**Kick-off memo: robot vacuum with mopping**

A home-appliance brand that sells online needs a robot vacuum that also wet-mops. It is for homes with hard floors, short-pile rugs, pets and close-set furniture. Plan for 500,000 a year.

**Cleaning**
- Clean a strip at least 150 mm wide per pass, with 2,000 Pa of suction.
- Reach dirt to within 50 mm of a room's corner.
- Carry 0.35 L of dirt and 0.1 L of water.

**Running**
- 14.4 V battery, 58 W rated power, and 2.5 hours on one charge on bare floors.
- Drive at 0.25 m/s or more and cross 15 mm door sills.
- Find its way through several rooms, in the dark too, without missing areas. Never go over a stair edge.

**Size**
- The body passes under furniture with 110 mm of clearance and turns on the spot between obstacles 400 mm apart. Flexible sweeping parts may brush beyond that.
- At most 4 kg, ready to run.

**Dock**
- The brand's dock exists. It supplies 20 V at 1.6 A through two contacts, 80 mm apart, 50 mm behind the robot's foremost point and 10 mm above the floor. It calls the robot with a 38 kHz infrared beacon.

**Delivery and ownership**
- The robot travels as a single parcel and must work after a 0.8 m drop in its carton.
- Returns in this category come mostly from hair-jammed brushes and marked furniture. The owner must be able to empty it and clear the main brush without tools, and change brushes, filter and mop with at most a household screwdriver. It must touch furniture softly.
- Household safety to IEC 60335-2-2.

The choice of processes and suppliers is open.

## Design

**What the robot has to push and survive**

I allow 3.5 kg, or 34 N. The hardest drive case is the sill. A 35 mm wheel radius against a 15 mm edge has a lever of √(35² − 20²) = 28.7 mm. With half the weight on each wheel that takes 17.2 N × 28.7 mm = 0.49 N m. In the parcel drop, if the carton limits the shock to 50 g, a 0.4 kg battery pushes with 196 N.

**Decisions**

1. **Round body, wheels on its centre line.** A flat front cleans corners better, but a 350 mm square sweeps a 495 mm circle. To turn within 400 mm it would have to shrink to 283 mm, and the walls of the wheel housings alone reach 149.5 mm from the centre. The round body's farthest point is 179 mm out, so it needs 358 mm. A caster ahead carries the nose.

2. **A turning laser scanner on top.** A camera that looks at the ceiling would save the turret's height, but it needs light. The head runs in one 25 x 37 x 7 mm bearing and is belt-driven at 300 rpm. The top deck lies at 82 mm and the turret ends at 96.5 mm. Since the turret meets low furniture first, its guard slides 1.2 mm and cuts a light fork.

3. **Dirt runs straight back: roller, bin, filter, blower.** The battery sits ahead of the roller with the main board above it. The bin lifts out under a hinged lid, because a drawer through the tail would have to pass the blower. The blower's 46 mm wheel turns at 23,500 rpm, or 57 m/s; 1.2 × 57² = 3,900 Pa, of which about half becomes pressure. A 72 mm wheel would do this at a quieter 15,000 rpm, but only 67 mm lie between bin and rear wall.

4. **Each drive wheel on a sprung arm that is also its gearbox.** A rigid wheel would hang in the air once the body rests on a sill. The arm drops the wheel 26 mm. With the wheel up, a 15 N spring gives 15 × 35/49 = 10.7 N at the tyre. Three spur stages give 50.6:1, so 0.6 N m needs 11.9 mN m from the motor before losses, against 30 mN m at stall. The driver limits the wheel to 0.6 N m. With the whole robot on one wheel, its weight puts 34 × 23.8/16 = 51 N on the inner bronze bush, or 3.4 MPa on 5 x 3 mm. The TPE tyre has two staggered rows of 2 mm lugs to catch the edge.

5. **A floating main roller.** It is 165 mm long and hinged 51 mm behind its axis, so it rises 5.1 mm over rugs and drops 2.6 mm. Two TPE blades and two bristle rows share it. The motor gives 1,350 rpm through 8.75:1. Current shows a jam, and the driver limits torque to 0.2 N m. Two pinched latches free the guard, and the roller lifts out.

6. **A side brush at the right front.** When the bumper touches both walls, the corner lies 106 mm from the brush's centre. The brush's radius is 68 mm, which leaves 38 mm. The five arms are silicone, so they bend at skirting boards.

7. **The water tank hangs under the tail.** Inside, 0.1 L would come out of the bin's 0.43 L and leave 0.33 L, too little. The tank is a crescent round the belly, about 7,800 mm² by 16.5 mm inside, or 0.12 L after the filler's seat and the top's lip. Two fibre wicks feed a cloth held by hook and loop. Ramps ahead of the cloth lift the tail over sills.

8. **A soft, sensing front.** The bumper moves 4 mm against two leaf-sprung levers, and an EPDM strip stands 2 mm proud of it. Six cliff sensors watch the floor near the rim, and a switch above each wheel arm detects lifting.

9. **Electrics.** The pack holds 14.4 V × 5.2 Ah = 75 Wh. It feeds one board through an 8 A fuse. Any key or the watchdog cuts the drives' supply. Each wheel's lead crosses to its arm about 17 mm from the pivot, and the roller's lead sags to follow the float.

**Making**

- Injection moulding for nearly all plastics at this volume, with draft on tall walls and slides for side openings, barbs and grooves: PC-ABS chassis and turret guard; ABS shell, panels, bumper and tank; PC bin, scanner base and scanner head; PA6-GF30 gear cases.
- Gears: PA6 and acetal in turn, starting with a PA6 motor pinion, so that every mesh pairs the two.
- Tyres, roller blades and side-brush arms are moulded over their cores.
- Axles and caster stem are cold-headed, bushes sintered, bumper leaves and dock pads stamped.
- Foams, cloth and bin flap are die-cut. Soft strip, bellows and key pad are pressed in shut moulds.
- Bought: motors, blower, battery, ball bearings, sensors, filter, bristle strips, belt and screws.

**Assembly and service**

1. Fit caster, levers and sensors to the chassis, then wheel modules, side drive, blower and main board from above.
2. Plug in the looms and close the upper shell with eight screws.
3. Hang the bumper and screw on its lower strip.
4. From below, fit roller module, cliff sensors and battery, then the bottom cover with seven screws, and the side brush with one.
5. From above, fit scanner, turret guard, keys, bin, lid and front panel.
6. Add tank, roller and guard, then calibrate.

A battery change means taking off the tank, the side brush and the bottom cover.

**Check against the brief**

- 500,000 a year: processes suit it; tooling capacity not costed.
- Height 110 mm: met, 96.5 mm.
- Turning within 400 mm: met, 358 mm.
- 4 kg: not shown; 3.5 kg dry and about 3.6 kg with water rest on an allowance, so the parts' masses must be added up.
- 150 mm strip: met, 165 mm.
- Short-pile rugs: open. The roller rises 5.1 mm, but the wet cloth can't lift, so the owner must take the tank off first or the software must keep the robot off rugs while it mops.
- 2,000 Pa: not shown. The blower's rating is just that, with nothing left for filter and ducts, so it takes a stronger blower or the buyer's word that the rating counts; at the mouth, to be tested.
- Corner within 50 mm: 38 mm with straight arms; to be tested, since they bend.
- 0.35 L dirt and 0.1 L water: met, 0.43 L and 0.12 L.
- 14.4 V: met.
- 58 W: to be tested. The main motors' ratings add up to 58.5 W before electronics, so they must not all run at rating.
- 2.5 hours: to be tested. It allows a mean of 30 W, which the blower alone takes at its rating, so the blower must run slower on bare floors; at 58 W the pack lasts 1.3 hours. Slower means under 2,000 Pa, so the buyer must say whether that will do there; if not, the pack must grow.
- 0.25 m/s: met, 0.29 m/s at 80 rpm.
- 15 mm sill: torque suffices (0.49 of 0.6 N m), but the caster can't climb a 15 mm square edge: its holder meets the edge before the roller does, with a face about 70° steep, and needs a flatter ramp. At the drive wheels, friction alone would have to reach 28.7/20 = 1.4, so grip hangs on the lugs. Both to be tested.
- Stairs and mapping in the dark: to be tested.
- Dock: met, pads 80 mm apart, 50 mm behind the front and 9.8 mm up; a receiver sits behind the front window.
- Parcel drop: to be tested. The battery's 196 N falls mainly on the four front cover screws, about 64 N on each of the foremost two.
- Owner's care: met; only the side brush needs a screwdriver.
- Soft touch and IEC 60335-2-2: to be tested. Edges above the strip's 29.5 mm meet bare ABS, which needs a soft face if it marks them.

Accepted weak spots: the small blower wheel is fast and so louder. A wheel module comes out only after the upper shell, which makes it a workshop job. Still open: the right wheel, when it drops, can bend a side-brush arm; if that jams either, the lift switch must stop both.

design.py (build123d, millimetres) builds the pieces and their assembly, and ends with product, the parts list, where each made piece names the folder of its shop programs. Its other words: bodies: what moves as one, the first standing still; joins: how the copies of a body hold; joints: a tree, each at 0 in the pose drawn; stops: copies that meet at the end of a range; couples: gears, screws, belts and cables; followers: pushed along until they touch; rolls: how it runs on the floor; springs: their two ends; cables: drawn only; order: each copy with the way it comes from, and how far; show: about six seconds of the product at work; along: threaded on before the wire is fixed; bends: pressed aside as the other moves; limbs: a latch, tab or flap that bends as part of its piece; yearly: how many are made in a year; spec: the ratings, loads, sizes and flows of such a product; drives: what moves each axis. Part 1 of 4:

FILE: design.py
"""Round robot vacuum with mopping: laser scanner, two sprung drive wheels, floating roller, side brush, bin, fan and water tank."""
from collections import namedtuple
from functools import cache
from math import acos, asin, atan2, cos, degrees, dist, hypot, pi, radians, sin, sqrt, tan

from build123d import *

# The nose points to -y; the robot's left side is +x.

# Mouldings
HEAVY, WALL, THIN, RIB, DRAFT = 2.5, 2, 1.8, 1.5, 0.6
LAND = 3                                    # tallest wall that goes without draft
GRIP = 0.08                                 # most interference of a press seat; small ones get a hundredth of their size
PILOT, SMALL_PILOT = 2.35, 1.8              # cored holes for 2.9 and 2.2 tapping screws
CLEAR, SMALL_CLEAR = 3.2, 2.5
BOSS, SMALL_BOSS, HEAD_ROOM = 6.2, 5, 6.6
SEAT_DEPTH, SEAT_FLOOR = 2.6, 1.6           # sunk screw seats
BARB, HOOK_T, HOOK_W, RAMP = 0.7, 1.4, 6, 0.45

# Levels above the floor
BELLY, RECESS, DECK_UNDER, DECK = 10, 22, 24, 27
ROOF_UNDER, ROOF, PANEL_UNDER, TOP, HEIGHT = 75.5, 78, 79.6, 82, 96.5

# Body
BODY_R, PANEL_R = 174, 160
SKIRT_R, SKIRT_Z, SHELL_Y = 167, 44, 11     # wall behind the bumper
FLAT_R, RIM_Z = 143, 20                     # the underside rises to the rim, which clears a 20 mm sill
NOSE_R, TAIL_R = 163, 171.1
STEP_Y, BELLY_X, BELLY_Y, BELLY_SLOPE = 60, 114, 116, 10 / 12
SEAM_Y, SEAM_GAP = -28, 0.8
COVER_SCREWS_FRONT = [(-75, -110.5), (-96, -26.5), (99, -30)]
COVER_SCREWS_REAR = [(-124, 104.5), (124, 104.5), (-11.5, 160)]
COVER_PLUG, PLUG_D, PLUG_T = (82, -110.5), 8.4, 2               # the seventh screw lies under a plug
CASTER_BEVEL, FINGER_NOTCH = (4.5, 3), (168, 9)                 # reach and depth; radius and half angle
RIM_WALL, PARTITION = 72, 50                # tops of the chassis' walls
SHELL_SCREWS = [(s * x, y) for x, y in ((90, -124), (58, -50), (140, 62), (78, 132)) for s in (1, -1)]
SHELL_SEAT = 35.5
VENT_X, VENT_Z, VENT_PITCH, VENT_H, VENTS = (22, 84), 40, 4.5, 2.2, 6
PANEL_HOOKS = [(s * x, y, way) for x, y, way in ((56, -68, 90), (62, -138, -90), (120, -88, -90)) for s in (1, -1)]
PANEL_CATCH = 71

# Bumper, about its own centre
BUMPER_Y, BUMPER_R, BUMPER_IN, BUMPER_LIP, BUMPER_END = -2, 175, 172.6, 165, 8
BUMPER_Z, BUMPER_TOP, BUMPER_TRAVEL = 21, 81.3, 4
STRIP_R, STRIP_Z, STRIP_TOP, STRIP_SCREW_R = 163.5, 21.2, 23.2, 167.3
STRIP_ANGLES = [-90 + s * a for a in (14, 28.5, 57, 86) for s in (1, -1)]
SOFT_T, SOFT_Z, SOFT_TOP, SOFT_END = 2, 20.2, 29.5, -36
FRONT_WINDOW, FRONT_WINDOW_Z, WINDOW_BEVEL = (45, 7), 60, 1.1
SIDE_WINDOW, SIDE_WINDOW_AT = (8, 30), (-24, 48)
GUIDE_PEGS, PEG_D, PEG_PLAY = [(s * x, y) for x, y in ((71, -139), (157, -8)) for s in (1, -1)], 4, 1.6
LEVER_AT, LEVER_Z, LEVER_H, LEVER_PIN = (38, -150), 33, 7, 4.8
NOSE_X, LEVER_NOSE_R, FLAG_R, FORK_ANGLE = 64, 3.5, 28, 20
LEAF_AT, LEAF_T, LEAF_W, LEAF_HEEL, LEAF_FOOT, LEAF_BLADE, LEAF_ANGLE, LEAF_R = (30, -141.5), 0.25, 7, 3.5, 7, 23, 30, 1.5

# Gear cases, measured along the shafts from the motor's face
CASE_PLATE, CASE_RIM, CASE_DEPTH, CASE_WALL = 1.8, 14.2, 16, 1.65
LAYERS, WHEEL_LAYERS = [(2.7, 5.5), (5.9, 9.4), (9.8, 13.7)], [(2.7, 5), (5.4, 8.3), (8.7, 13.7)]
PRESSURE_ANGLE, SHIFT, BACKLASH = 20, 0.3, 0.1
GEAR_PIN, GEAR_BORE, END_PLAY, PIN_FLOOR = 2, 2.15, 0.25, 1
MOTOR_D, MOTOR_BOSS, MOTOR_SHAFT, MOTOR_HOLES, MOTOR_TAGS, MOTOR_ROOM = 27.7, 10, 2.3, 16, 21, 10.75
SHORT_MOTOR, LONG_MOTOR = 32.6, 37.8
PINION_Z, PINION_W, PINION_BORE = 2.3, 3.4, 2.26                # on the motor's knurled shaft

# Drive wheels
TYRE_D, TYRE_W, TRACK, LUGS, LUG_H, HUB_D = 70, 18, 240, 20, 2, 60
AXLE_Z, ARM_X = TYRE_D / 2, 130.3
WHEEL_OPENING = (110, 147.5, -45, 40)
PIVOT, PIVOT_D, PIVOT_HOLE, PIVOT_L, DROP = (-49, 32), 4, 4.1, 68, 32
CLIP_GROOVE, CLIP_END, PIN_CHAMFER = (3.2, 0.65), 1.5, 0.4       # for an E-clip DIN 6799 3.2
SPRING_PEG, SPRING_POST_Y, SPRING_X, SPRING_D, SPRING_WIRE = (-60, 67), 18, 138.5, 7, 0.8
SPRING_PEG_D, SPRING_COILS, SPRING_SLOT = 4.4, 43, 8.4            # 15 N fitted
BUSH = (5, 8, 3)                                                # bore, outside, length
BUSH_AT = (-4, 12)
AXLE_SEAT, AXLE_END, AXLE_TIP = 6, 4.6, -16.5
FENDER = dict(inboard=88, step=109.5, outboard=147.5, front=-66.5, step_y=-26.3, rear=38, ceiling=73)
FENDER_SCREWS = [(122, -73), (154, 12), (138, 44.5)]
SWITCH, SWITCH_AT, SWITCH_HOLES = (12.8, 8, 5.8), (127.9, -34.4, 67.5), (6.5, 6)
SWITCH_BUTTON, SWITCH_STROKE, SWITCH_OFFSET = 3.4, 2.5, 3.8       # it trips at 0.7

# Caster
CASTER_Y, CASTER_POCKET, CASTER_R, TRAIL = -133, 49, 22.5, 9
CASTER_D, CASTER_W, CASTER_AXLE = 25, 25, (3, 32)
CASTER_TOP, CASTER_NECK, STEM_D, STEM_SEAT, STEM_TOP = 27.8, 34, 5, 4.6, 44

# Main roller
ROLLER_Y, ROLLER_Z, ROLLER_X, ROLLER_L = 9, 20, -2.5, 165
CORE_D, SLEEVE_D, BLADE_R, BRISTLE_R, TWIST, TUFT_PITCH = 22, 24.4, 19.5, 20, 160, 3.3
BRISTLE_ROWS = (-55, 125)
ROLLER_OPENING = (-105, 105, -15, 53)
MOUTH, GUARD_Z, GUARD_WALL = (-87, 82, -9, 29), 4.5, 1.6
LIP_Y, LIP_FOOT, LIP_T, LIP_ENDS = 23.6, 34.5, 0.8, (MOUTH[0] + 1, MOUTH[1] - 1)
SKID_X, SKID_Y, SKID_Z, SKID_R = (86.5, 92), 29.5, 0.6, 18.5
WIRE_PITCH, WIRE_D, WIRE_Z, WIRE_R, WIRE_TOPS = 57, 1, 3.4, 1.5, (10.8, 7.8)
LATCH_WINDOW, LATCH_Y, LATCH_W, LATCH_POST, LATCH_TRAVEL = (39.5, 60), 45.6, 10.2, (48, 51), 2.5  # from the roller's middle
LATCH_RAIL, LATCH_SPRING_Z = (9.1, 10.4), 8.6
COIL_D, COIL_WIRE, COIL_L, COIL_TURNS = 3.5, 0.35, 8.5, 6         # the springs of latches and turret
COIL_FREE = dict(latch=11.5, turret=10.5)                        # 2.1 N and 1.4 N fitted
TOE_X, TOE_W, TOE_Z, GUARD_SWING = 22.7, 8, (13.4, 15.6), 14
HOOD_R, HOOD_ENDS, FLANGE_Z, FLANGE_FRONT = 21, (-92.6, 83), 12, -14.3
FLOAT_AT, FLOAT_D = (60, 14), 4
STOP_X, STOP_W, STOP_Y, STOP_Z, STOP_ROOM = (-60, 34, 78.5), 12, -19.5, 16, 2  # the lugs that end the float
ROLLER_CASE_X, ROLLER_EARS = 85, [(-16, 24), (34, 24)]
BLOCK, BLOCK_X, DRIVE_SQUARE = 12, (-97, -87), 5
CASE_BEARING, COVER_BEARING, BEARING_SEATS = (10, 15, 4), (4, 9, 4), (1.2, 14.4)  # bore, outside, width; where each begins
DUCT, DUCT_Z, DUCT_Y, BELLOWS_L = (60, 20), 41, 32, 14.7

# Side brush
BRUSH_AT, BRUSH_R, BRUSH_HUB, BRUSH_ARMS, BRUSH_ANGLE = (-112, -94), 68, 30, 5, 240
BRUSH_KNEE, BRUSH_BITE, SPOKE_R, SPOKE_W = 36, 0.2, 31, 1.8      # from the knee on, the arms are pressed on the floor
MOUND_AT, MOUND_R, MOUND_Z = (-101, -85), 34, 6.5
SIDE_CASE_Z, SIDE_SHAFT, SIDE_SQUARE, SIDE_END = 31, 8, 5.4, 7.4
SIDE_EARS = [(-99, -120), (-78, -66.5)]

# Scanner and turret
TURRET_AT, TURRET_R, TURRET_TOP_R, TURRET_POSTS = (0, SEAM_Y), 40, 36.5, 3
SLIT, TRIM_R, GUARD_PLATE, COLLAR_R = (82.8, 89.8), (45, 52), 79.4, 43.4
TRIM_LAP, TURRET_TRAVEL, TURRET_SLEEVE = (4, 1), 1.2, (5.4, 1.9)
TURRET_SPRING, TURRET_FORK, SCAN_HATCH = (19, -60, 76.3), (37.4, 22.7), (26, -64)  # about the turret
SCAN_WELL, SCAN_FLOOR, SCAN_BASE, SCAN_SCREW = 41, 58, 65, 34.3
SCAN_MOTOR_X, SCAN_MOTOR, SCAN_MOTOR_HOLES = -48, (24.4, 12.3), 17
BEARING, BEARING_Z = (25, 37, 7), 61.8
BELT_Z, BELT_D, DRUM_R, PULLEY_R, GROOVE_FLANK = 73.3, 2, 31.2, 5.2, 20
ROTOR_Z, CAP_Z, CAP_R, CAP_TOP, BEAM_Z = 70, 77.5, 36, 93.3, 86.3
HEAD_BOARD, HEAD_BOARD_Z, HEAD_T, HEAD_SCREWS = (48, 26), 78, 1.2, [(-19, 12), (19, 12)]
OPTICS_X, OPTICS_Y, INDEX_R, INDEX_TEETH = 13, -18, 25, 15

# Keys, lid
PILL, PILL_Y, START_KEY, KEY_PITCH = (77, 18), -117, (32, 10), 27
KEY_BOARD, KEY_BOARD_Z, KEY_T, KEY_SCREWS, KEY_SWITCH = (92, 22), 73.3, 1.2, 41, 2.25
HINGE_X, HINGE_AT, HINGE_W, HINGE_PIN, HINGE_FOOT, NECK_R, LID_ANGLE = 74.5, (-42, 76.5), 12, 4, 30, (15.4, 20.4), 92
HINGE_LUG, HINGE_STOP = 4.4, 72.4
TOOL_AT, TOOL = (-117, 72), (18, 44)

# Bin and fan
BIN_X, BIN_Y, BIN_TOP, BIN_DRAFT = 98, (44, 104), 75.4, 1
BIN_WALL, SNOUT, BIN_CATCH, BIN_LEAD_INS = 2.2, 7.5, 63, (2.5, 3)
BIN_LATCH, BIN_TAB, BIN_SEAL, BIN_SQUEEZE, BIN_SENSOR_AT = 10, (2.6, 7), 3, 0.8, (-64, 108.6)
BIN_HOOKS = [(s * (BIN_X + 0.95), sum(BIN_Y) / 2, 90 + s * 90) for s in (1, -1)]
FILTER, FILTER_Z, FILTER_FLANGE = (104, 34, 10), 51, (2, 1.1)
FAN_AT, FAN_R, FAN_Z, FAN_MOTOR_D, NOZZLE = (4, 139), 28, (44, 64), 26, (40, 22)
EXHAUST, EXHAUST_AT = (50, 48, 6), (163, 68)                     # the foam before the vents; its radius and angle
FAN_COVER_Y, FAN_CEILING, GASKET_T, NOZZLE_SEAL = 106.8, 73, 5, 2
FAN_SCREWS = [(-63, 117), (63, 117), (-35, 146)]

# Tank
CLOTH_T, TANK_R, TANK_WALL, TANK_TOP = 2, 172.5, 1.6, 21.7
CATCH_X, CATCH_ROOT, CATCH_ANGLE, TONGUE_X, REAR_TONGUE = 130, 90, 4.5, (135.5, 143.5), (30, 42, 119)
CATCH_Z, PUSH_BAR, BUTTON = (10, 19.8), (73.5, 75.7), (22.5, 28.5)
TAPES, TAPE_D, TAPE_T = [(s * x, y) for x, y in ((126, 100), (45, 137), (35, 159)) for s in (1, -1)], 16, 0.8
VALVES, VALVE_D, FILLER_AT, FILLER_D, PULL_TAB = [(-70, 141), (70, 141)], 8, (30, 146), 11, (16, 9)

# Electrics
BATTERY, BATTERY_Y, BATTERY_CEILING = (136, 37.4, 38.4), -82, 50.5
PAD, PAD_AT, PAD_T, PAD_R, PAD_EAR = (15, 17), (40, -129), 0.4, 0.4, (3.5, 8)
CLIFFS = [(r, -90 + s * a) for r, a in ((155.5, 17), (156.5, 64.5), (160, 102.5)) for s in (1, -1)]
CLIFF_Z, PAD_NEST = 19, (18, 20)
CLIFF_LUGS = (38, 4)
BOARD, BOARD_AT, BOARD_Z, BOARD_T = (140, 68), (0, -108), 58, 1.6
BOARD_SCREWS = [(s * 62, y) for y in (-124, -92) for s in (1, -1)]
SPEAKER_AT, SPEAKER = (-57, 145), (30, 12, 36)
WALL_SENSOR_X, RECEIVER_Y = -156, -154
WALL_SENSOR_LUG, RECEIVER_LUG, DOWEL = (10, 29), (7.5, 40), 2.4   # the screw behind each, and the level of its lug
BATTERY_HOLE, BATTERY_SOCKET, BLADES, LOOM_HOLE, CLIFF_LEAD = (50, -68), (13, 6, 6.4), (8, 1.6), 8, (8.5, 1.4)
WHEEL_LEAD, WHEEL_WINDOW, WHEEL_WINDOW_AT, FAN_LEAD_Y = (-41.4, 47.7), (16, 20), (-38, 47), 134
KEY_NOTCH, HEAD_BOARD_Y = (-19, -9, 5.5, 12), 6
# the main board's sockets, in the robot's plan
PLUGS = {"battery": (50, -83), "roller": (34, -83), "scanner": (0, -83), "fan": (-28, -83), "speaker": (-42, -83), "side brush": (-53, -83),
         "left wheel": (64, -108), "right wheel": (-64, -108), "left rim": (44, -136), "right rim": (-44, -136), "left pad": (22, -136), "right pad": (-22, -136),
         "receiver": (0, -136), "keys": (-14, -96)}


# Sketches

def polar(r, angle, at=(0, 0)):
    return at[0] + r * cos(radians(angle)), at[1] + r * sin(radians(angle))


def outline(*points):
    """A polygon; a third number rounds that corner."""
    turning = sum(a[0] * b[1] - b[0] * a[1] for a, b in zip(points, points[1:] + points[:1]))
    face = Face(Wire.make_polygon([p[:2] for p in (points if turning > 0 else points[::-1])]))
    for x, y, r in (p for p in points if len(p) > 2 and p[2]):
        face = face.fillet_2d(r, [face.vertices().sort_by_distance((x, y, 0))[0]])
    return face


def rect(x0, x1, y0, y1, r=0):
    return outline((x0, y0, r), (x1, y0, r), (x1, y1, r), (x0, y1, r))


def tile(w, h, at=(0, 0), r=0):
    return rect(at[0] - w / 2, at[0] + w / 2, at[1] - h / 2, at[1] + h / 2, r)


def disc(d, at=(0, 0)):
    return Face(Wire.make_circle(d / 2, Plane(origin=at)))


def ring(outer, inner, at=(0, 0)):
    return disc(outer, at) - disc(inner, at)


def hull(*circles):
    """The outline of a belt round circles (x, y, r)."""
    outermost = [max(circles, key=lambda c: c[0] * cos(radians(a)) + c[1] * sin(radians(a)) + c[2]) for a in range(360)]
    order = [c for c, before in zip(outermost, outermost[-1:] + outermost) if c != before]
    leave = [degrees(atan2(b[1] - a[1], b[0] - a[0]) - acos((a[2] - b[2]) / dist(a[:2], b[:2]))) for a, b in zip(order, order[1:] + order[:1])]
    edges = []
    for k, (a, b) in enumerate(zip(order, order[1:] + order[:1])):
        sweep = (leave[k] - leave[k - 1]) % 360
        edges.append(Edge.make_three_point_arc(*(polar(a[2], leave[k - 1] + sweep * f, a) for f in (0, 0.5, 1))))
        edges.append(Edge.make_line(polar(a[2], leave[k], a), polar(b[2], leave[k], b)))
    return Face(Wire(edges))


def slot(w, h, at=(0, 0)):
    r = min(w, h) / 2
    return hull(*((at[0] + s * (w / 2 - r), at[1] + s * (h / 2 - r), r) for s in (1, -1)))


def sector(r0, r1, a0, a1):
    return ring(2 * r1, 2 * r0) & outline((0, 0), *(polar(2 * r1, a0 + (a1 - a0) * k / 4) for k in range(5)))


def ribs(t, *lines):
    """Ribs of thickness t, each (x0, y0, x1, y1) along x or y."""
    return [rect(x0 - t / 2, x1 + t / 2, y0 - t / 2, y1 + t / 2) for x0, y0, x1, y1 in lines]


def both(sketch):
    """A sketch and its mirror image on the other side."""
    return [sketch, *(f if f.normal_at().Z > 0 else -f for f in sketch.mirror(Plane.YZ).faces())]


def around(shape, count, start=0):
    return [Rot(0, 0, start + 360 * k / count) * shape for k in range(count)]


# Features

def prism(sketch, z0, z1, draft=None, on=Plane.XY):
    """The sketch, lying at z0, drawn to z1 and narrowing by its draft."""
    draft = (DRAFT if abs(z1 - z0) > LAND else 0) if draft is None else draft
    solids = []
    for face in (f for item in (sketch if isinstance(sketch, list) else [sketch]) for f in item.faces()):
        solid = extrude(Pos(0, 0, z0) * face, amount=abs(z1 - z0), dir=(0, 0, z1 - z0), mode=Mode.PRIVATE).solid()
        if draft:
            sides = [f for f in solid.faces() if abs(f.normal_at().Z) < 0.5]
            solid = solid.draft(sides, Plane((0, 0, z0), z_dir=(0, 0, z1 - z0)), draft)
        solids.append(on.location * solid)
    return solids[0] if len(solids) == 1 else solids


def pad(sketch, z0, z1, draft=None, on=Plane.XY):
    add(prism(sketch, z0, z1, draft, on))


def pocket(sketch, z0, z1, draft=None, on=Plane.XY):
    cut(prism(sketch, z0, z1, draft, on))


def cut(shapes):
    add(shapes, mode=Mode.SUBTRACT)


def discs(points, d):
    return [disc(d, p) for p in points]


def spun(*profile, at=(0, 0)):
    """A profile (r, z) revolved about an upright axis."""
    return Pos(*at) * revolve(Plane.XZ * outline(*profile), Axis.Z, mode=Mode.PRIVATE).solid()


def blend(*sections):
    """A ruled loft through (sketch, z)."""
    return Solid.make_loft([(Pos(0, 0, z) * s).face().outer_wire() for s, z in sections], ruled=True)


def press_seat(d, mouth, floor, at=(0, 0)):
    """A cored seat for a shaft of d: a straight land at the floor, flaring to the mouth."""
    r, land = (d - min(GRIP, d / 100)) / 2, floor + (LAND - 0.1) * (1 if mouth > floor else -1)
    if abs(mouth - floor) <= LAND:
        return prism(disc(2 * r, at), mouth, floor)
    return spun((0, floor), (r, floor), (r, land), (r + max(abs(mouth - land) * tan(radians(DRAFT)), 0.03, r / 100), mouth), (0, mouth), at=at)


def countersinks(points, face, inner):
    way = 1 if inner > face else -1
    return [spun((0, face), (2.25, face), (SMALL_CLEAR / 2, face + way * 0.98), (SMALL_CLEAR / 2, inner), (0, inner), at=p) for p in points]


def hook(x, y, toward, root, catch, ramp=0, width=HOOK_W):
    """A snap hook whose barb, at the height of catch, looks the way of toward; with a ramp it lets go to a firm pull."""
    way = 1 if catch > root else -1
    lean = abs(catch - root) * tan(radians(1))
    post = blend((rect(-HOOK_T, 0, -width / 2, width / 2), catch), (rect(-HOOK_T - 2 * lean, -lean, -width / 2 - lean, width / 2 + lean), root))
    ledge = [(0.15, 0), (BARB, ramp)] if ramp else [(BARB, 0)]
    barb = [(-HOOK_T, 0), *ledge, (BARB, ramp + 0.4), (-0.5, ramp + 2.2), (-HOOK_T, ramp + 2.2)]
    head = prism(outline(*((u, catch + way * v) for u, v in barb)), -width / 2, width / 2, 0, Plane.XZ)
    return Location((x, y, 0), toward) * (post + head)


def hook_slot(x, y, toward, more=0):
    return Location((x, y, 0), toward) * rect(-HOOK_T - BARB - 0.3 - more, 0.15 + more, -HOOK_W / 2 - 0.3 - more, HOOK_W / 2 + 0.3 + more)


def mirrored(piece):
    with BuildPart() as other:
        add(piece)
        mirror(about=Plane.YZ, mode=Mode.REPLACE)
    return other.part


# Gear trains: three spur stages (module, pinion, wheel) on four shafts, from the motor to the output

Train = namedtuple("Train", "stages shafts screws layers")


def train(stages, headings, screws, layers=LAYERS):
    shafts = [(0, 0)]
    for (module, pinion, wheel), heading in zip(stages[::-1], headings):
        shafts.insert(0, polar(module * (pinion + wheel) / 2, heading, shafts[0]))
    return Train(stages, shafts, screws, layers)


WHEEL_TRAIN = train([(0.5, 12, 50), (0.7, 12, 38), (0.7, 12, 46)], [163] * 3, [(-32, -8.3), (-57, 3), (-16.2, 22.4)], WHEEL_LAYERS)  # 50.6 : 1
ROLLER_TRAIN = train([(0.5, 12, 30), (0.6, 16, 28), (0.6, 16, 32)], [117] * 3, [(4.6, 18.3), (-18.2, 10), (-1.4, 29.7)])  # 8.75 : 1
SIDE_TRAIN = train([(0.5, 12, 40), (0.6, 12, 36), (0.6, 12, 36)], [35, -15, -95], [(7, -12.6), (23, 18.5)])              # 30 : 1


def teeth(module, count, shift):
    """An involute gear with a tooth on +x."""
    angle, pitch = radians(PRESSURE_ANGLE), module * count / 2
    base, tip, root = pitch * cos(angle), pitch + module * (1 + shift), pitch - module * (1.25 - shift)
    foot = max(base, root)
    flank = [(r, degrees((pi / 2 + 2 * shift * tan(angle) - BACKLASH) / count + tan(angle) - angle - tan(acos(base / r)) + acos(base / r)))
             for r in (foot, (foot + tip) / 2, tip)]
    edges = []
    for a in (360 * k / count for k in range(count)):
        for s in (1, -1):
            edges.append(Edge.make_three_point_arc(*(polar(r, a + s * half) for r, half in flank)))
            if foot > root:
                edges.append(Edge.make_line(polar(root, a + s * flank[0][1]), polar(foot, a + s * flank[0][1])))
        edges.append(Edge.make_line(*(polar(tip, a + s * flank[2][1]) for s in (1, -1))))
        edges.append(Edge.make_line(polar(root, a + flank[0][1]), polar(root, a + 360 / count - flank[0][1])))
    return Face(Wire(edges))


def wheel_teeth(gears, stage):
    module, _, count = gears.stages[stage]
    return teeth(module, count, -SHIFT)


def cluster(gears, stage):
    """The wheel of one stage with the pinion of the next."""
    (low, step), (_, high) = gears.layers[stage:stage + 2]
    with BuildPart() as gear:
        pad(wheel_teeth(gears, stage), low, step, 0)
        pad(teeth(*gears.stages[stage + 1][:2], SHIFT), step, high, 0)
        pocket(disc(GEAR_BORE), low, high, -DRAFT)
    return gear.part


def gear_places(gears, frame, hand=1, turn=0):
    """Motor pinion, first and second cluster and output gear, each turned into mesh with the next."""
    shafts, turns = [(hand * x, y) for x, y in gears.shafts], [turn]
    for (_, pinion, wheel), a, b in zip(gears.stages[::-1], shafts[::-1], shafts[-2::-1]):
        line = degrees(atan2(b[1] - a[1], b[0] - a[0]))
        turns.insert(0, line + 180 + 180 / pinion - (turns[0] - line) * wheel / pinion)
    return [frame * Location((*p, 0), t) for p, t in zip(shafts, turns)]


def gear_room(gears, more=0):
    radii = [MOTOR_ROOM] + [module * (wheel / 2 + 1 - SHIFT) + 0.55 for module, _, wheel in gears.stages]
    return [(*p, r + more) for p, r in zip(gears.shafts, radii)]


def motor_turn(gears, hand=1):
    (x0, y0), (x1, y1) = gears.shafts[:2]
    return degrees(atan2(y1 - y0, hand * (x1 - x0))) + 90


def motor_holes(gears):
    return [polar(s * MOTOR_HOLES / 2, motor_turn(gears), gears.shafts[0]) for s in (1, -1)]


def gear_case(gears, extra=()):
    """The tub that carries the motor and the two gear pins."""
    motor, first, second, _ = gears.shafts
    pad(hull(*gear_room(gears, CASE_WALL), *extra), 0, CASE_RIM)
    pocket(hull(*gear_room(gears), *((x, y, r - CASE_WALL) for x, y, r in extra)), CASE_RIM, CASE_PLATE)
    pad(discs(gears.screws, SMALL_BOSS + 0.3), 0, CASE_RIM)
    pocket(discs(gears.screws, SMALL_PILOT + 0.05), CASE_RIM, CASE_PLATE + 2)
    for at, (low, _) in zip((first, second), gears.layers):
        pad(disc(5, at), CASE_PLATE, low - END_PLAY)
        cut(press_seat(GEAR_PIN, low - END_PLAY, PIN_FLOOR, at))
    pocket([disc(MOTOR_BOSS + 0.2, motor), *discs(motor_holes(gears), 2.7)], 0, CASE_PLATE)


def gear_cover(gears, extra=()):
    _, first, second, _ = gears.shafts
    pad(hull(*gear_room(gears, CASE_WALL - 0.15), *((x, y, r - 0.15) for x, y, r in extra)) + discs(gears.screws, SMALL_BOSS + 1), CASE_RIM, CASE_DEPTH)
    for at, (_, high) in zip((first, second), gears.layers[1:]):
        pad(disc(5, at), CASE_RIM, high + END_PLAY)
        pocket(disc(GEAR_PIN + 0.04, at), CASE_DEPTH - PIN_FLOOR + 0.1, high + END_PLAY, -DRAFT)
    cut(countersinks(gears.screws, CASE_DEPTH, CASE_RIM))


def make_pinion():
    with BuildPart() as pinion:
        pad(teeth(*WHEEL_TRAIN.stages[0][:2], SHIFT), 0, PINION_W, 0)
        pocket(disc(PINION_BORE), 0, PINION_W, 0)
    return pinion.part


# Underside

def cliff_place(r, angle):
    return Location((*polar(r, angle), 0), angle - 90)


def cliff_outline(more=0, out=0):
    """A cliff sensor's window, its flat side toward the rim."""
    return outline((-15 - more, 5 + more + out, 1 + more), (-15 - more, -5 - more, 8 + more), (15 + more, -5 - more, 8 + more), (15 + more, 5 + more + out, 1 + more))


def cliff_leads():
    """Where each cliff sensor's lead rises through the deck: the front pair's outboard, the others' ahead."""
    along, inward = CLIFF_LEAD
    return [polar(way * along, angle + 90, polar(r - inward, angle)) for (r, angle), way in zip(CLIFFS, (1, -1, -1, 1, -1, 1))]


def cliff_sockets():
    return [polar(r - CLIFF_LEAD[1], angle) for r, angle in CLIFFS]


def floor_plan(nose, tail, y):
    """Set back under the bumper, full width behind it."""
    return disc(2 * nose) + (disc(2 * tail) & outline((-160, y - 3), (160, y - 3), (180, y + 19), (180, 180), (-180, 180), (-180, y + 19)))


def pad_places():
    return [(s * PAD_AT[0], PAD_AT[1]) for s in (1, -1)]


@cache
def underside(t):
    """All that lies more than t above the skin of the underside."""
    low, far = BELLY + t, 260
    with BuildPart() as body:
        add(spun((0, low), (FLAT_R - t / 4, low), (NOSE_R + 0.3 - t / 4, RIM_Z + t), (far, RIM_Z + t), (far, 90), (0, 90)))
        belly = blend(*((rect(-BELLY_X + t - lean, BELLY_X - t + lean, 0, BELLY_Y - 1.3 * t + (z - BELLY) * BELLY_SLOPE, 24 - t), z) for z, lean in ((7, 0), (27, 0.5))))
        cut(prism(rect(-far, far, STEP_Y - t, far), RECESS + t, 8, -1) - belly)
        add(spun((0, MOUND_Z + t), (22 - t / 4, MOUND_Z + t, 24 - t), (MOUND_R - t, BELLY + 0.3 + t * 0.7), (MOUND_R + 0.3 - t, 26), (0, 26), at=MOUND_AT))
        add([blend((tile(25 - t, 26 - t, p, 4 - t / 2), low), (tile(41 - t, 42 - t, p, 12 - t / 2), low + 8)) for p in pad_places()])
    return body.part


def tongue_windows():
    """In the belly's rear slope; their sills carry the tank when the robot is lifted."""
    return prism(both(rect(REAR_TONGUE[0] - 0.5, REAR_TONGUE[1] + 0.5, REAR_TONGUE[2] - 1, 126.5)), TANK_TOP - TANK_WALL - 0.5, DECK, -DRAFT)


def make_bottom_cover():
    x0, x1, y0, y1 = WHEEL_OPENING
    r0, r1, front, rear = ROLLER_OPENING
    seats = ((COVER_SCREWS_FRONT, BELLY), (COVER_SCREWS_REAR, RECESS), ([COVER_PLUG], BELLY + PLUG_T))
    (reach, depth), caster, (pad_x, pad_y) = CASTER_BEVEL, (0, CASTER_Y), PAD_AT
    with BuildPart() as cover:
        add(underside(0) - underside(WALL))
        add(prism(floor_plan(NOSE_R, TAIL_R, 10) + disc(2 * MOUND_R + 1, MOUND_AT), 0, 30, 0), mode=Mode.INTERSECT)
        pocket(rect(-180, 180, -180, BUMPER_END + BUMPER_TRAVEL), STRIP_Z - 0.2, 30, 0)
        # collar round the caster, bevelled toward the rear
        add(prism(disc(CASTER_POCKET + 3.6, caster), DECK_UNDER, BELLY, -DRAFT) & underside(1))
        add(blend((disc(CASTER_POCKET + 2, (0, CASTER_Y + reach + 1.2)), BELLY + 1.5), (disc(CASTER_POCKET + 2, caster), BELLY + depth + 2.4)) & prism(rect(-30, 30, CASTER_Y, 0), 0, 30, 0))
        pocket(disc(CASTER_POCKET, caster), DECK_UNDER, 5, -1)
        cut(blend((disc(CASTER_POCKET, (0, CASTER_Y + reach)), BELLY), (disc(CASTER_POCKET - 1, caster), BELLY + depth)))
        # lanes to the pads and from the rear cliff windows, frames round the pads, and a groove round the side brush
        lanes = both(outline((pad_x - 10, pad_y - 11), (pad_x + 9, pad_y - 11), (pad_x + 10, -165), (pad_x - 14, -165))) + [cliff_place(r, a) * rect(-15.5, 15.5, 0, 20) for r, a in CLIFFS[4:]]
        cut([solid - underside(0.4) for solid in prism(lanes, 0, 30, 0)])
        pocket([tile(23, 24, p, 3) for p in pad_places()], BELLY, BELLY + 0.4)
        pocket(ring(BRUSH_HUB + 6, BRUSH_HUB + 4.8, BRUSH_AT), MOUND_Z, MOUND_Z + 0.4)
        # openings; those for the pads flare, to find their nests
        pocket(both(outline((x0, y0, 4), (x1, y0, 4), (x1, 20, 4), (133, 20, 1.5), (133, y1, 2), (x0, y1, 2))), 0, 30, 0)
        pocket(outline((-82.4, front), (r1, front), (r1, rear + 5), (84, rear + 5), (84, rear), (-84, rear), (-84, rear + 5), (r0, rear + 5), (r0, -3.3)), 0, 30, 0)
        pocket([cliff_place(r, a) * cliff_outline(1, 8 if r < 158 else 2) for r, a in CLIFFS] + [disc(BRUSH_HUB + 2.4, BRUSH_AT)], 0, 30, 0)
        pocket([tile(PAD_NEST[0] + 0.6, PAD_NEST[1] + 0.6, p, 1.5) for p in pad_places()], BELLY, BELLY + LAND, -12)
        # sunk screw seats, and the plug's
        pad(disc(PLUG_D + 3.4, COVER_PLUG), BELLY + 1, BELLY + PLUG_T + SEAT_FLOOR)
        for points, z in seats:
            pad(discs(points, 10), z + SEAT_DEPTH + SEAT_FLOOR, z + 1, -DRAFT)
            pocket(discs(points, HEAD_ROOM + 0.6), z + SEAT_DEPTH, z - 2, -3)
            pocket(discs(points, CLEAR), z + SEAT_DEPTH, z + SEAT_DEPTH + SEAT_FLOOR)
        pocket(disc(PLUG_D, COVER_PLUG), BELLY, BELLY + PLUG_T)
        # tank catches and the slots for its tongues
        pad(both(outline((CATCH_X + 1, STEP_Y - 1), (CATCH_X + 3.6, STEP_Y - 1), (CATCH_X + 3.6, 71), (CATCH_X, 71), (CATCH_X - 2.7, 68), (CATCH_X - 2.7, 67.2), (CATCH_X + 1, 67.2))), RECESS, BELLY + 1.8)
        pocket(both(rect(TONGUE_X[0] - 0.3, TONGUE_X[1] + 0.3, TANK_TOP - TANK_WALL - 0.15, RECESS)), -STEP_Y - 0.3, -STEP_Y + 2.5, 0, Plane.XZ)
        # rings on which the bumper slides, and posts that trap the cliff housings
        rests = prism([ring(10, 7, p) for p in GUIDE_PEGS], STRIP_Z - 0.15, BELLY, -DRAFT)
        posts = prism([cliff_place(r, a) * tile(2, 3.6, (s * (CLIFF_LUGS[0] / 2 - 1.2), 1.5)) for r, a in CLIFFS for s in (1, -1)], RECESS - 0.05, MOUND_Z, -DRAFT)
        add([solid & underside(1) for solid in rests + posts])
        cut(tongue_windows())
        # stiffening ribs under the bin
        pad([tile(1.2, 44, (x, 88)) for x in range(-75, 76, 30)], BELLY + WALL, DECK_UNDER)
    return cover.part


def make_screw_plug():
    with BuildPart() as plug:
        pad(disc(PLUG_D + 0.6), 0, PLUG_T)
    return plug.part


# Chassis

def board_towers():
    return [p for p in BOARD_SCREWS if abs(p[1] - BATTERY_Y) > BATTERY[1] / 2]


def fork_place(side):
    x, y = polar(FLAG_R, FORK_ANGLE, LEVER_AT)
    return Location((side * x, y, DECK), side * FORK_ANGLE)


def side_case_frame():
    return Location((*BRUSH_AT, SIDE_CASE_Z), (180, 0, 0))


def sensor_screws():
    """Place and level of the boss under the wall sensor's lug and the dock receiver's."""
    return ((WALL_SENSOR_X, SIDE_WINDOW_AT[0] + BUMPER_Y + WALL_SENSOR_LUG[0]), WALL_SENSOR_LUG[1]), ((0, RECEIVER_Y + RECEIVER_LUG[0]), RECEIVER_LUG[1])


def lug_pockets():
    return prism([rect(x - STOP_W / 2 - 0.8, x + STOP_W / 2 + 0.8, STOP_Y - 0.8, -15) for x in STOP_X[:2]], DECK_UNDER, DECK_UNDER + STOP_ROOM)


def make_chassis():
    caster, battery = (0, CASTER_Y), (0, BATTERY_Y)
    fenders = [(s * x, y) for x, y in FENDER_SCREWS for s in (1, -1)]
    levers = [(s * LEVER_AT[0], LEVER_AT[1]) for s in (1, -1)]
    short_bosses = [p for p in BOARD_SCREWS if p not in board_towers()]
    seat, plug_seat, well_top = RECESS + SEAT_DEPTH + SEAT_FLOOR, BELLY + PLUG_T + SEAT_DEPTH + SEAT_FLOOR, CASTER_NECK + 0.1 + WALL
    side_room = Pos(*BRUSH_AT) * (hull(*gear_room(SIDE_TRAIN, CASE_WALL + 0.5)) + discs(SIDE_TRAIN.screws, SMALL_BOSS + 2)).mirror(Plane.XZ)
    with BuildPart() as chassis:
        pad(floor_plan(NOSE_R - 0.5, TAIL_R, 13), DECK_UNDER, DECK)
        # rim walls, and partitions that tie them to the wells
        pad([sector(NOSE_R - 0.6 - HEAVY, NOSE_R - 0.6, a, a + 30) for a in (-62, -148)] + [sector(TAIL_R - 0.6 - HEAVY, TAIL_R - 0.6, a, a + 50) for a in (7, 123)], DECK, RIM_WALL)
        pad([f for rib in ribs(2.4, (108, 52, 108, 128.5), (108, 52, 159.5, 52), (108, 73, 151.3, 73), (108, 92, 140.6, 92)) for f in both(rib)] + ribs(2.4, (56, 124, 108, 124)), DECK, RIM_WALL - 4.5)
        pad([f for rib in ribs(WALL, (13, -61, 13, -18.7), (38, -61, 38, -27.6), (72, 110, 108, 110), (48, -120, 48, -103)) for f in both(rib)], DECK, PARTITION)
        pad(ribs(WALL, (-55, -40, 55, -40), (-103, -18.7, 13, -18.7), (-38, -27.6, -38, -18.7), (13, -27.6, 84, -27.6), (79, -138, 79, -72), (71, -100, 124, -100), (71, -84, 118, -84)), DECK, PARTITION)
        pad([f for rib in ribs(RIB, (13, -59.5, 13, -31), (38, -59.5, 38, -31), (63, -59.5, 63, -31)) for f in both(rib)] + ribs(RIB, (-84, -31, 84, -31), (-63, -59.5, 63, -59.5)), DECK_UNDER, BELLY + WALL + 0.3)
        # battery bay and caster well
        pad(tile(BATTERY[0] + 5, BATTERY[1] + 5, battery, 4), DECK, BATTERY_CEILING + WALL)
        pocket(tile(BATTERY[0] + 1, BATTERY[1] + 1, battery, 1), DECK_UNDER, BATTERY_CEILING)
        pad(disc(CASTER_POCKET + 4, caster), DECK, well_top)
        pocket(disc(CASTER_POCKET, caster), DECK_UNDER, CASTER_NECK + 0.1)
        pad(disc(9.6, caster), CASTER_NECK + WALL, STEM_TOP - 0.2)
        pocket(disc(STEM_D + 0.15, caster), CASTER_NECK + 0.1, STEM_TOP, -DRAFT)
        # pockets for the roller housing's lugs
        pad([rect(x - STOP_W / 2 - 2, x + STOP_W / 2 + 2, STOP_Y - 2.5, -15.5) for x in STOP_X[:2]], DECK, DECK + 1.5)
        cut(lug_pockets())
        # openings for wheels, roller and side drive, and for the plugs of cliff sensors and pads
        pocket([*both(rect(FENDER["step"], FENDER["outboard"], -53, FENDER["rear"], 1)), side_room,
                outline((-106, -15.5), (42, -15.5), (42, -26), (86, -26), (86, -24), (106, -24), (106, 41), (38, 41), (38, BIN_Y[0] + 0.8), (-38, BIN_Y[0] + 0.8), (-38, 41), (-106, 41)),
                *(hull((*a, 3.6), (*b, 2.8)) for a, b in zip(cliff_sockets(), cliff_leads())), *discs(pad_places(), LOOM_HOLE)], DECK_UNDER, DECK)
        pocket(tile(BATTERY_SOCKET[0] + 0.2, BATTERY_SOCKET[1] + 0.2, BATTERY_HOLE), BATTERY_CEILING, BATTERY_CEILING + WALL)
        # bosses above the deck
        pad(discs(SHELL_SCREWS, BOSS + 0.3), DECK, SHELL_SEAT)
        pocket(discs(SHELL_SCREWS, PILOT), SHELL_SEAT, DECK)
        pad(discs(short_bosses, BOSS), BATTERY_CEILING + WALL, BOARD_Z)
        pocket(discs(short_bosses, PILOT), BOARD_Z, BATTERY_CEILING)
        add([spun((0, DECK), (5.6, DECK), (5.2, 50.5), (BOSS / 2, 51.5), (BOSS / 2 - 0.1, BOARD_Z), (0, BOARD_Z), at=p) for p in board_towers()])
        pocket(discs(board_towers(), 7.6), DECK_UNDER, 49)
        pocket(discs(board_towers(), PILOT), BOARD_Z, 50.5)
        add([spun((0, DECK), (7, DECK), (6.8, seat + WALL), (BOSS / 2, seat + WALL), (BOSS / 2 - 0.1, seat + 9), (0, seat + 9), at=p) for p in COVER_SCREWS_REAR])
        pocket(discs(COVER_SCREWS_REAR, 10.6), DECK_UNDER, seat)
        pocket(discs(COVER_SCREWS_REAR, PILOT), seat, seat + 7.5)
        pad(discs(FAN_SCREWS, BOSS), DECK, DECK + 7)
        pocket(discs(FAN_SCREWS, PILOT), DECK + 7, DECK)
        pad(discs(SIDE_EARS, BOSS), DECK, SIDE_CASE_Z - CASE_PLATE)
        for ((x, y), top), foot, under in zip(sensor_screws(), (DECK, well_top), (DECK_UNDER, well_top - WALL)):
            pad(disc(SMALL_BOSS, (x, y)), foot, top)
            pocket(disc(SMALL_PILOT + 0.05, (x, y)), top, under)
        pad(discs([(WALL_SENSOR_X, SIDE_WINDOW_AT[0] + BUMPER_Y + s * 3) for s in (1, -1)], DOWEL), DECK, DECK + 2.5)
        pad(discs([(s * 7, RECEIVER_Y) for s in (1, -1)], DOWEL), well_top, well_top + 2.5)
        # bosses, pegs and ribs under the deck
        pad(disc(BOSS + 0.2, COVER_PLUG), DECK_UNDER, plug_seat)
        pocket(disc(PILOT, COVER_PLUG), plug_seat, DECK_UNDER)
        pad(discs(COVER_SCREWS_FRONT, BOSS + 0.2), DECK_UNDER, BELLY + SEAT_DEPTH + SEAT_FLOOR)
        pocket(discs(COVER_SCREWS_FRONT, PILOT), BELLY + SEAT_DEPTH + SEAT_FLOOR, DECK_UNDER)
        pad(discs(fenders, BOSS), DECK_UNDER, 20.5)
        pocket(discs(fenders, PILOT), DECK, 20.5)
        pad(discs(SIDE_EARS, BOSS), DECK_UNDER, 21)
        pocket(discs(SIDE_EARS, PILOT), SIDE_CASE_Z - CASE_PLATE, 22.2)
        pad([tile(8, 1.6, p) + tile(1.6, 8, p) for p in GUIDE_PEGS], DECK_UNDER, STRIP_TOP + 0.2)
        pad(discs(GUIDE_PEGS, PEG_D + 0.05), DECK_UNDER, STRIP_Z)
        pad([cliff_place(r, a) * (cliff_outline(1.3, 2) - cliff_outline(0.1, 2) - rect(-20, 20, 4.9, 10) - tile(CLIFF_LUGS[0], CLIFF_LUGS[1] + 0.4, (0, 1.5))) for r, a in CLIFFS], DECK_UNDER, RECESS)
        # a nest for each charging pad, whose webs straddle it in two notches
        web = outline((PAD[0] / 2 - PAD_T - 0.5, BELLY), (PAD[0] / 2 - PAD_T, BELLY + 0.8), (PAD[0] / 2 - PAD_T, BELLY + WALL + PAD_T), (12, BELLY + WALL + PAD_T), (12, BELLY))
        for p in pad_places():
            pad(tile(*PAD_NEST, p, 1.2), BELLY, DECK_UNDER, -DRAFT)
            pad([tile(2, PAD_EAR[1], (p[0] + s * (PAD_NEST[0] / 2 + 0.9), p[1])) for s in (1, -1)], DECK_UNDER, BELLY + WALL + PAD_T)
            pocket(tile(12, 15, p, 1), BELLY, DECK_UNDER)
            pocket(tile(PAD[0] - 1.2, PAD[1] + 0.2, p), BELLY, BELLY + WALL - PAD_RISE + PAD_T)
            pocket(both(web), -PAD_EAR[1] / 2 - 0.1, PAD_EAR[1] / 2 + 0.1, 0, Plane(p, x_dir=(1, 0, 0), z_dir=(0, -1, 0)))
        # saddles for the roller housing's pivots
        y, z = FLOAT_AT
        pad(both(rect(100.4, 104.4, y - 4.2, y + 4.2)), DECK_UNDER, BELLY + WALL)
        pocket(outline((y - 2.2, z - 3), (y + 2.2, z - 3), (y + 2.1, z + 2.15, 2), (y - 2.1, z + 2.15, 2)), -105, 105, 0, Plane.YZ)
        # bumper levers, leaves and light forks
        pad(discs(levers, 8), DECK, LEVER_Z - LEVER_H / 2 - 0.2)
        pad(discs(levers, LEVER_PIN), LEVER_Z - LEVER_H / 2 - 0.2, LEVER_Z + LEVER_H / 2 + 0.2)
        pocket(discs(levers, SMALL_PILOT), LEVER_Z + LEVER_H / 2 + 0.2, DECK)
        pad(both(rect(LEAF_AT[0] - 3, LEAF_AT[0] + 6, LEAF_AT[1] - 0.07, LEAF_AT[1] + 4.6)), DECK, LEVER_Z + 4.5)
        pad(both(rect(LEAF_AT[0] - 3, LEAF_AT[0] + 6, LEAF_AT[1] - 1.5, LEAF_AT[1])), DECK, LEVER_Z - LEAF_W / 2, 1)
        pocket(both(disc(SMALL_PILOT, (LEAF_AT[0], LEVER_Z))), -LEAF_AT[1] + 0.2, -LEAF_AT[1] - 4.8, on=Plane.XZ)
        seats = [Pos(0, 0, -DECK) * fork_place(s) * (tile(14.8, 7.8) - tile(12.1, 5.1)) for s in (1, -1)]
        seats += [tile(SPEAKER[0] + 3, SPEAKER[1] + 3, SPEAKER_AT) - tile(SPEAKER[0] + 0.2, SPEAKER[1] + 0.2, SPEAKER_AT), ring(FAN_MOTOR_D + 7.4, FAN_MOTOR_D + 4, FAN_AT)]
        seats += [tile(10, 5.2, BIN_SENSOR_AT) - tile(7.2, 2.6, BIN_SENSOR_AT), Rot(0, 0, EXHAUST_AT[1]) * rect(EXHAUST_AT[0] - RIB, EXHAUST_AT[0], -22, 16)]
        pad(seats, DECK, DECK + 2.5)
    return chassis.part


# Upper shell

def skirt_body(t=0):
    foot = SKIRT_R + (ROOF - RECESS) * tan(radians(DRAFT))
    return spun((0, RECESS - 1), (foot - t, RECESS - 1), (SKIRT_R - t, ROOF - 1.5 - t / 2), (SKIRT_R - 1.5 - t / 2, ROOF - t), (0, ROOF - t))

def rear_room():
    lean = (77.5 - RECESS) * tan(radians(DRAFT))
    return spun((0, RECESS), (BODY_R - HEAVY, RECESS), (BODY_R - lean - HEAVY, 76.5), (168, TOP - HEAVY), (165.7, TOP - HEAVY), (163.4, 78.5), (163, ROOF_UNDER), (0, ROOF_UNDER))


def bin_body(more=0, top=BIN_TOP, bottom=DECK):
    """The bin's outside, or what lies more beyond it."""
    lean = (top - BIN_TOP) * tan(radians(BIN_DRAFT)) + more
    return prism(rect(-BIN_X - lean, BIN_X + lean, BIN_Y[0] - lean, BIN_Y[1] + lean, 6 + lean), top, bottom, BIN_DRAFT)


def scanner_plan(more=0):
    return tile(2 * (SCAN_WELL + more), 2 * (SCAN_WELL + more), r=6.5 + more) + hull((SCAN_MOTOR_X, 0, 14.5 + more), (-20, 0, 20 + more))


def scanner_screws(at=(0, 0)):
    return [(at[0] + s * SCAN_SCREW, at[1] + t * SCAN_SCREW) for s in (1, -1) for t in (1, -1)]


def vent_slots():
    return [f for k in range(VENTS) for f in both(slot(VENT_X[1] - VENT_X[0], VENT_H, (sum(VENT_X) / 2, VENT_Z + k * VENT_PITCH)))]


def vent_cores():
    return prism(vent_slots(), -140, -BODY_R - 1, -DRAFT, Plane.XZ)


def latch_notches():
    return prism(both(rect(BIN_X - 1, BIN_X + 6, BIN_HOOKS[0][1] - BIN_LATCH / 2 - 2.4, BIN_HOOKS[0][1] + BIN_LATCH / 2 + 2.4)), ROOF, BIN_CATCH - BIN_TAB[1] - 1)


def turret_springs(at=(0, 0)):
    """The front end of each."""
    return [(at[0] + s * TURRET_SPRING[0], at[1] + TURRET_SPRING[1]) for s in (1, -1)]


def scanner_hatch():
    """Over the scanner's socket, with a slit through the well's wall and floor into which its loom is laid."""
    (width, front), at = SCAN_HATCH, Pos(*TURRET_AT)
    return prism(at * rect(-width / 2, width / 2, front, -SCAN_WELL - THIN - 0.6, 3), ROOF, ROOF_UNDER), prism(at * rect(-7, 7, -SCAN_WELL - 5, 5, 2), ROOF, SCAN_FLOOR)


def make_upper_shell():
    lean = (77.5 - RECESS) * tan(radians(DRAFT))
    at_turret, keys = Pos(*TURRET_AT), (0, PILL_Y)
    key_screws = [(s * KEY_SCREWS, PILL_Y) for s in (1, -1)]
    y, z = HINGE_AT
    with BuildPart() as shell:
        # rear wall with its raised rim, and the skirt behind the bumper
        rear = spun((0, RECESS), (BODY_R, RECESS), (BODY_R - lean, 77.5, 1.5), (169, TOP, 1.5), (165, TOP, 1.5), (PANEL_R + 1, 80), (PANEL_R + 0.8, ROOF), (0, ROOF))
        add(rear & prism(rect(-180, 180, SHELL_Y, 180), RECESS, TOP + 1))
        add(skirt_body() & prism(tile(360, 360), SKIRT_Z, TOP, 0))
        cut([rear_room() & prism(rect(-180, 180, SHELL_Y + HEAVY, 180), RECESS, TOP + 1), skirt_body(HEAVY)])
        cut(vent_cores())
        # a notch in the rim lets a finger under the lid
        r, half = FINGER_NOTCH
        pad(sector(PANEL_R + 2, BODY_R - HEAVY + 0.2, 89 - half, 91 + half), ROOF_UNDER, TOP - HEAVY + 0.2, 1)
        pocket(sector(PANEL_R, r, 90 - half, 90 + half), TOP, ROOF, 8)
        pocket([rect(-13, 13, -170, -160), tile(12, 14, (-SKIRT_R + 2, SIDE_WINDOW_AT[0] + BUMPER_Y))], SKIRT_Z, 68)
        pad([sector(156.5, 158, a, a + 34) for a in (-55, -159, 20, 73, 126)] + [sector(156.5, 158, -110, -70)], ROOF, PANEL_UNDER)
        pad([f for rib in ribs(RIB, (22, 15, 22, 41), (66, 14, 66, 41), (0, 28, 104, 28), (72, 112, 116, 112), (104, 47, 150, 47), (92, 112, 92, 134)) for f in both(rib)], ROOF_UNDER, 68)
        # bin well, open to the roller in front and to the fan behind
        add(bin_body(0.5 + WALL, ROOF_UNDER, DECK + 0.2))
        cut(bin_body(0.5, ROOF, DECK))
        # two ribs hold the bin back against the filter gasket
        add([(rib & bin_body(1, ROOF, DECK + 0.2)) - bin_body(0.15, ROOF, DECK) for rib in prism(both(rect(68, 72, BIN_Y[0] - 3, BIN_Y[0] + 3)), DECK, ROOF)])
        pocket(rect(-38, 38, BIN_Y[0] - 4, BIN_Y[0] + 2), DECK, 62)
        pocket(rect(-59.5, 59.5, BIN_Y[1] - 2, BIN_Y[1] + 4), DECK, 73)
        cut(latch_notches())
        # scanner well
        pad(at_turret * scanner_plan(THIN), ROOF_UNDER, SCAN_FLOOR)
        pocket(at_turret * scanner_plan(), ROOF, SCAN_FLOOR + THIN)
        pad(discs(scanner_screws(TURRET_AT), BOSS), SCAN_FLOOR + THIN, SCAN_BASE)
        pocket(discs(scanner_screws(TURRET_AT), PILOT), SCAN_BASE, SCAN_FLOOR)
        pocket(at_turret * disc(SCAN_MOTOR[0] + 1.6, (SCAN_MOTOR_X, 0)), SCAN_FLOOR, SCAN_FLOOR + THIN)
        cut(list(scanner_hatch()))
        # troughs for the turret's springs
        troughs, floor = [(x, y - 2, y + COIL_L) for x, y in turret_springs(TURRET_AT)], TURRET_SPRING[2] - COIL_D / 2 - 0.1
        pad([rect(x - 3.5, x + 3.5, y0 - RIB, y1 + RIB) for x, y0, y1 in troughs], ROOF_UNDER, floor - RIB)
        pocket([rect(x - 2, x + 2, y0, y1) for x, y0, y1 in troughs], floor, ROOF, -DRAFT)
        # pockets for the key board and the cleaning tool
        pad([tile(KEY_BOARD[0] + 4.6, KEY_BOARD[1] + 4.6, keys, 4), tile(TOOL[0] + 4.2, TOOL[1] + 4.2, TOOL_AT, 4)], ROOF_UNDER, KEY_BOARD_Z - THIN)
        pocket([tile(KEY_BOARD[0] + 1, KEY_BOARD[1] + 1, keys, 2.2), tile(TOOL[0] + 0.6, TOOL[1] + 0.6, TOOL_AT, 2.2)], ROOF, KEY_BOARD_Z)
        pad(discs(key_screws, SMALL_BOSS), KEY_BOARD_Z - THIN, 67.5)
        pocket(discs(key_screws, SMALL_PILOT), KEY_BOARD_Z, 67.5)
        pocket(Pos(*keys) * rect(*KEY_NOTCH[:3], 10.8, 1), KEY_BOARD_Z - THIN, KEY_BOARD_Z)
        # hinge saddles and stop ribs, and a keyhole for the lugs
        pad(both(Pos(HINGE_X, y) * (tile(HINGE_W + 10.6, HINGE_PIN + 4) + rect(-HINGE_W / 2 - 2.8, HINGE_W / 2 + 2.8, 0, 26))), ROOF_UNDER, HINGE_STOP)
        saddle = outline((y - 2.1, z - 2.1, 2), (y + 2.1, z - 2.1, 2), (y + 2.2, ROOF), (y - 2.2, ROOF))
        for s in (1, -1):
            cut(prism(saddle, s * HINGE_X - HINGE_W, s * HINGE_X + HINGE_W, 0, Plane.YZ) & prism(tile(HINGE_W + 7, 10, (s * HINGE_X, y)), ROOF, 72))
        keyhole = tile(HINGE_W + 6.8, HINGE_LUG + 0.8, (0, polar(sum(NECK_R) / 2, lug_angle())[0]))
        pocket(both(Pos(HINGE_X, y) * (rect(-HINGE_W / 2 - 0.35, HINGE_W / 2 + 0.35, -11.8, HINGE_FOOT + 0.8) + keyhole)), ROOF, 72)
        # deep screw cups, and catches for the front panel
        add([spun((0, SHELL_SEAT), (4.7, SHELL_SEAT), (5.4, ROOF_UNDER), (0, ROOF_UNDER), at=p) for p in SHELL_SCREWS])
        pocket(discs(SHELL_SCREWS, HEAD_ROOM + 0.7), PANEL_UNDER, SHELL_SEAT + SEAT_FLOOR)
        pocket(discs(SHELL_SCREWS, CLEAR), SHELL_SEAT, SHELL_SEAT + SEAT_FLOOR)
        pad([hook_slot(*h, 1.5) for h in PANEL_HOOKS], ROOF_UNDER, PANEL_CATCH)
        pocket([hook_slot(*h) for h in PANEL_HOOKS], PANEL_CATCH, ROOF, -DRAFT)
    return shell.part


def trim_rebate(y0, y1):
    return prism(rect(-170, 170, y0, y1) & disc(2 * (TRIM_R[1] + TRIM_LAP[0]) + 0.2, TURRET_AT), PANEL_UNDER, PANEL_UNDER + TRIM_LAP[1])


def top_plate(y0, y1):
    """A part of the round top, cut away for the turret, with a rebate for its half of the trim."""
    add(spun((0, PANEL_UNDER), (PANEL_R, PANEL_UNDER), (PANEL_R, TOP, 1), (0, TOP)))
    add(prism(rect(-170, 170, y0, y1) - disc(2 * TRIM_R[1] + 0.2, TURRET_AT), PANEL_UNDER, TOP), mode=Mode.INTERSECT)
    cut(trim_rebate(y0, y1))


def make_front_panel():
    with BuildPart() as panel:
        top_plate(-170, SEAM_Y - SEAM_GAP / 2)
        cut(blend((slot(PILL[0] - 1, PILL[1] - 1, (0, PILL_Y)), PANEL_UNDER), (slot(PILL[0] + 0.4, PILL[1] + 0.4, (0, PILL_Y)), TOP)))
        add([hook(*h, PANEL_UNDER, PANEL_CATCH, RAMP) for h in PANEL_HOOKS])
        pad([f for s in (1, -1) for f in both(tile(1.4, 7, (HINGE_X + s * (HINGE_W / 2 + 2), HINGE_AT[0])))], PANEL_UNDER, HINGE_AT[1] + HINGE_PIN / 2 + 0.15)
        pad(both(tile(40, 1.2, (110, -34))) + [tile(80, 1.2, (0, -96))], PANEL_UNDER, ROOF)
    return panel.part


def make_lid():
    with BuildPart() as lid:
        top_plate(SEAM_Y + SEAM_GAP / 2, 170)
        pad([tile(240, 1.2, (0, 34)), tile(190, 1.2, (0, 112))] + both(tile(1.2, 40, (132, 20))), PANEL_UNDER, ROOF + 0.4)
        pad([f for s in (1, -1) for f in both(tile(1.2, 9, (HINGE_X + s * (HINGE_W / 2 + 0.7), SEAM_Y + 10)))], PANEL_UNDER, PANEL_UNDER - 1.2)
    return lid.part


def lug_angle():
    """Where a hinge's lugs stand while the lid is shut."""
    return degrees(asin((HINGE_STOP - HINGE_LUG / 2 - HINGE_AT[1]) / (sum(NECK_R) / 2))) - LID_ANGLE


def make_lid_hinge():
    """A gooseneck that reaches round the front panel's edge; past upright, its lugs stop under ribs of the shell."""
    (inner, outer), under, spoke = NECK_R, PANEL_UNDER - HINGE_AT[1], lug_angle()
    neck = sector(inner, outer, spoke - 10, 20) - rect(0, 30, under, 30)
    foot = outline((inner + 0.3, under), (HINGE_FOOT, under), (HINGE_FOOT, under - 2), (outer - 1, under - 7))
    side = neck + Rot(0, 0, spoke) * rect(0, outer - 0.8, -2.4, 2.4) + disc(5.6) + foot
    with BuildPart() as hinge:
        for way in (1, -1):
            pad(side, 0, way * HINGE_W / 2, DRAFT)
            pocket([sector(inner + 1.6, outer - 1.6, spoke + 12, -12), outline((inner + 2, under - 2), (HINGE_FOOT - 5, under - 2), (inner + 2, under - 5.4))], way * HINGE_W / 2, way * 1.5, 1)
            pad([disc(HINGE_PIN), disc(HINGE_LUG, polar(sum(NECK_R) / 2, spoke))], way * HINGE_W / 2, way * (HINGE_W / 2 + 3))
    return hinge.part


def make_key_pad():
    """Three keys in one pill: spot, start and dock."""
    keys, switch_top = [(k * KEY_PITCH, 0) for k in (-1, 0, 1)], KEY_BOARD_Z + KEY_T + KEY_SWITCH
    with BuildPart() as keypad:
        pad(slot(PILL[0] + 5, PILL[1] + 10), ROOF, PANEL_UNDER)
        pad(slot(PILL[0] - 1.4, PILL[1] - 1.4), PANEL_UNDER, TOP - 0.6)
        pocket(slot(PILL[0] - 4.4, PILL[1] - 4.4), ROOF, TOP - 2.6)
        pocket(slot(START_KEY[0] + 1, START_KEY[1] + 1) - slot(START_KEY[0] - 1, START_KEY[1] - 1), TOP - 0.6, TOP - 1.2)
        pad(slot(START_KEY[0] - 1, START_KEY[1] - 1), TOP - 0.6, TOP - 0.2)
        pocket(slot(20, 1.1), TOP - 0.2, TOP - 0.5)
        pad(discs(keys, 3.4), TOP - 2.6, switch_top)
    return keypad.part


def make_cleaning_tool():
    w, length = TOOL
    with BuildPart() as tool:
        pad(rect(-w / 2, w / 2, -length / 2, 10, 2) - outline((w / 2, -12), (w / 2, -8), (1, -17), (2.5, -18.5)), 0, 2.4)
        pad([rect(x - 0.8, x + 0.8, 9, length / 2, 0.5) for x in (-7, -3.5, 0, 3.5, 7)], 0, 2)
        pad(tile(10, 1.6, (0, 0)), 2.4, 4.5)
    return tool.part


# Bumper

def bumper_r(z):
    return BUMPER_R - (z - BUMPER_Z) * tan(radians(DRAFT))


def strip_screws():
    return [polar(STRIP_SCREW_R, a) for a in STRIP_ANGLES]


def bumper_room():
    """Round in front; past the centre it runs straight on, opening by its draft."""
    half = [(BUMPER_IN + 0.15, BUMPER_Z), (BUMPER_IN, 28), (BUMPER_IN, 75.8), (BUMPER_LIP, 79.8), (BUMPER_LIP, TOP)]
    tail = [outline(*((r + lean, z) for r, z in half), *((-r - lean, z) for r, z in half[::-1])) for lean in (0, 60 * tan(radians(DRAFT)))]
    return (spun((0, BUMPER_Z), *half, (0, TOP)) & prism(rect(-180, 180, -180, 0), 0, 90, 0)) + Plane.XZ.location * blend((tail[0], 0), (tail[1], -60))


def above_bosses():
    """What the inner slide clears; its floor falls toward the rear."""
    return prism(outline((-200, 30.7), (200, 26.3), (200, 90), (-200, 90)), -180, 180, 0, Plane.YZ)


def window_cuts():
    front = prism(slot(*FRONT_WINDOW, (0, FRONT_WINDOW_Z)), 170, 178, -1, Plane.XZ)
    side = prism(slot(*SIDE_WINDOW, SIDE_WINDOW_AT), -168, -178, -1, Plane.YZ)
    return front, side
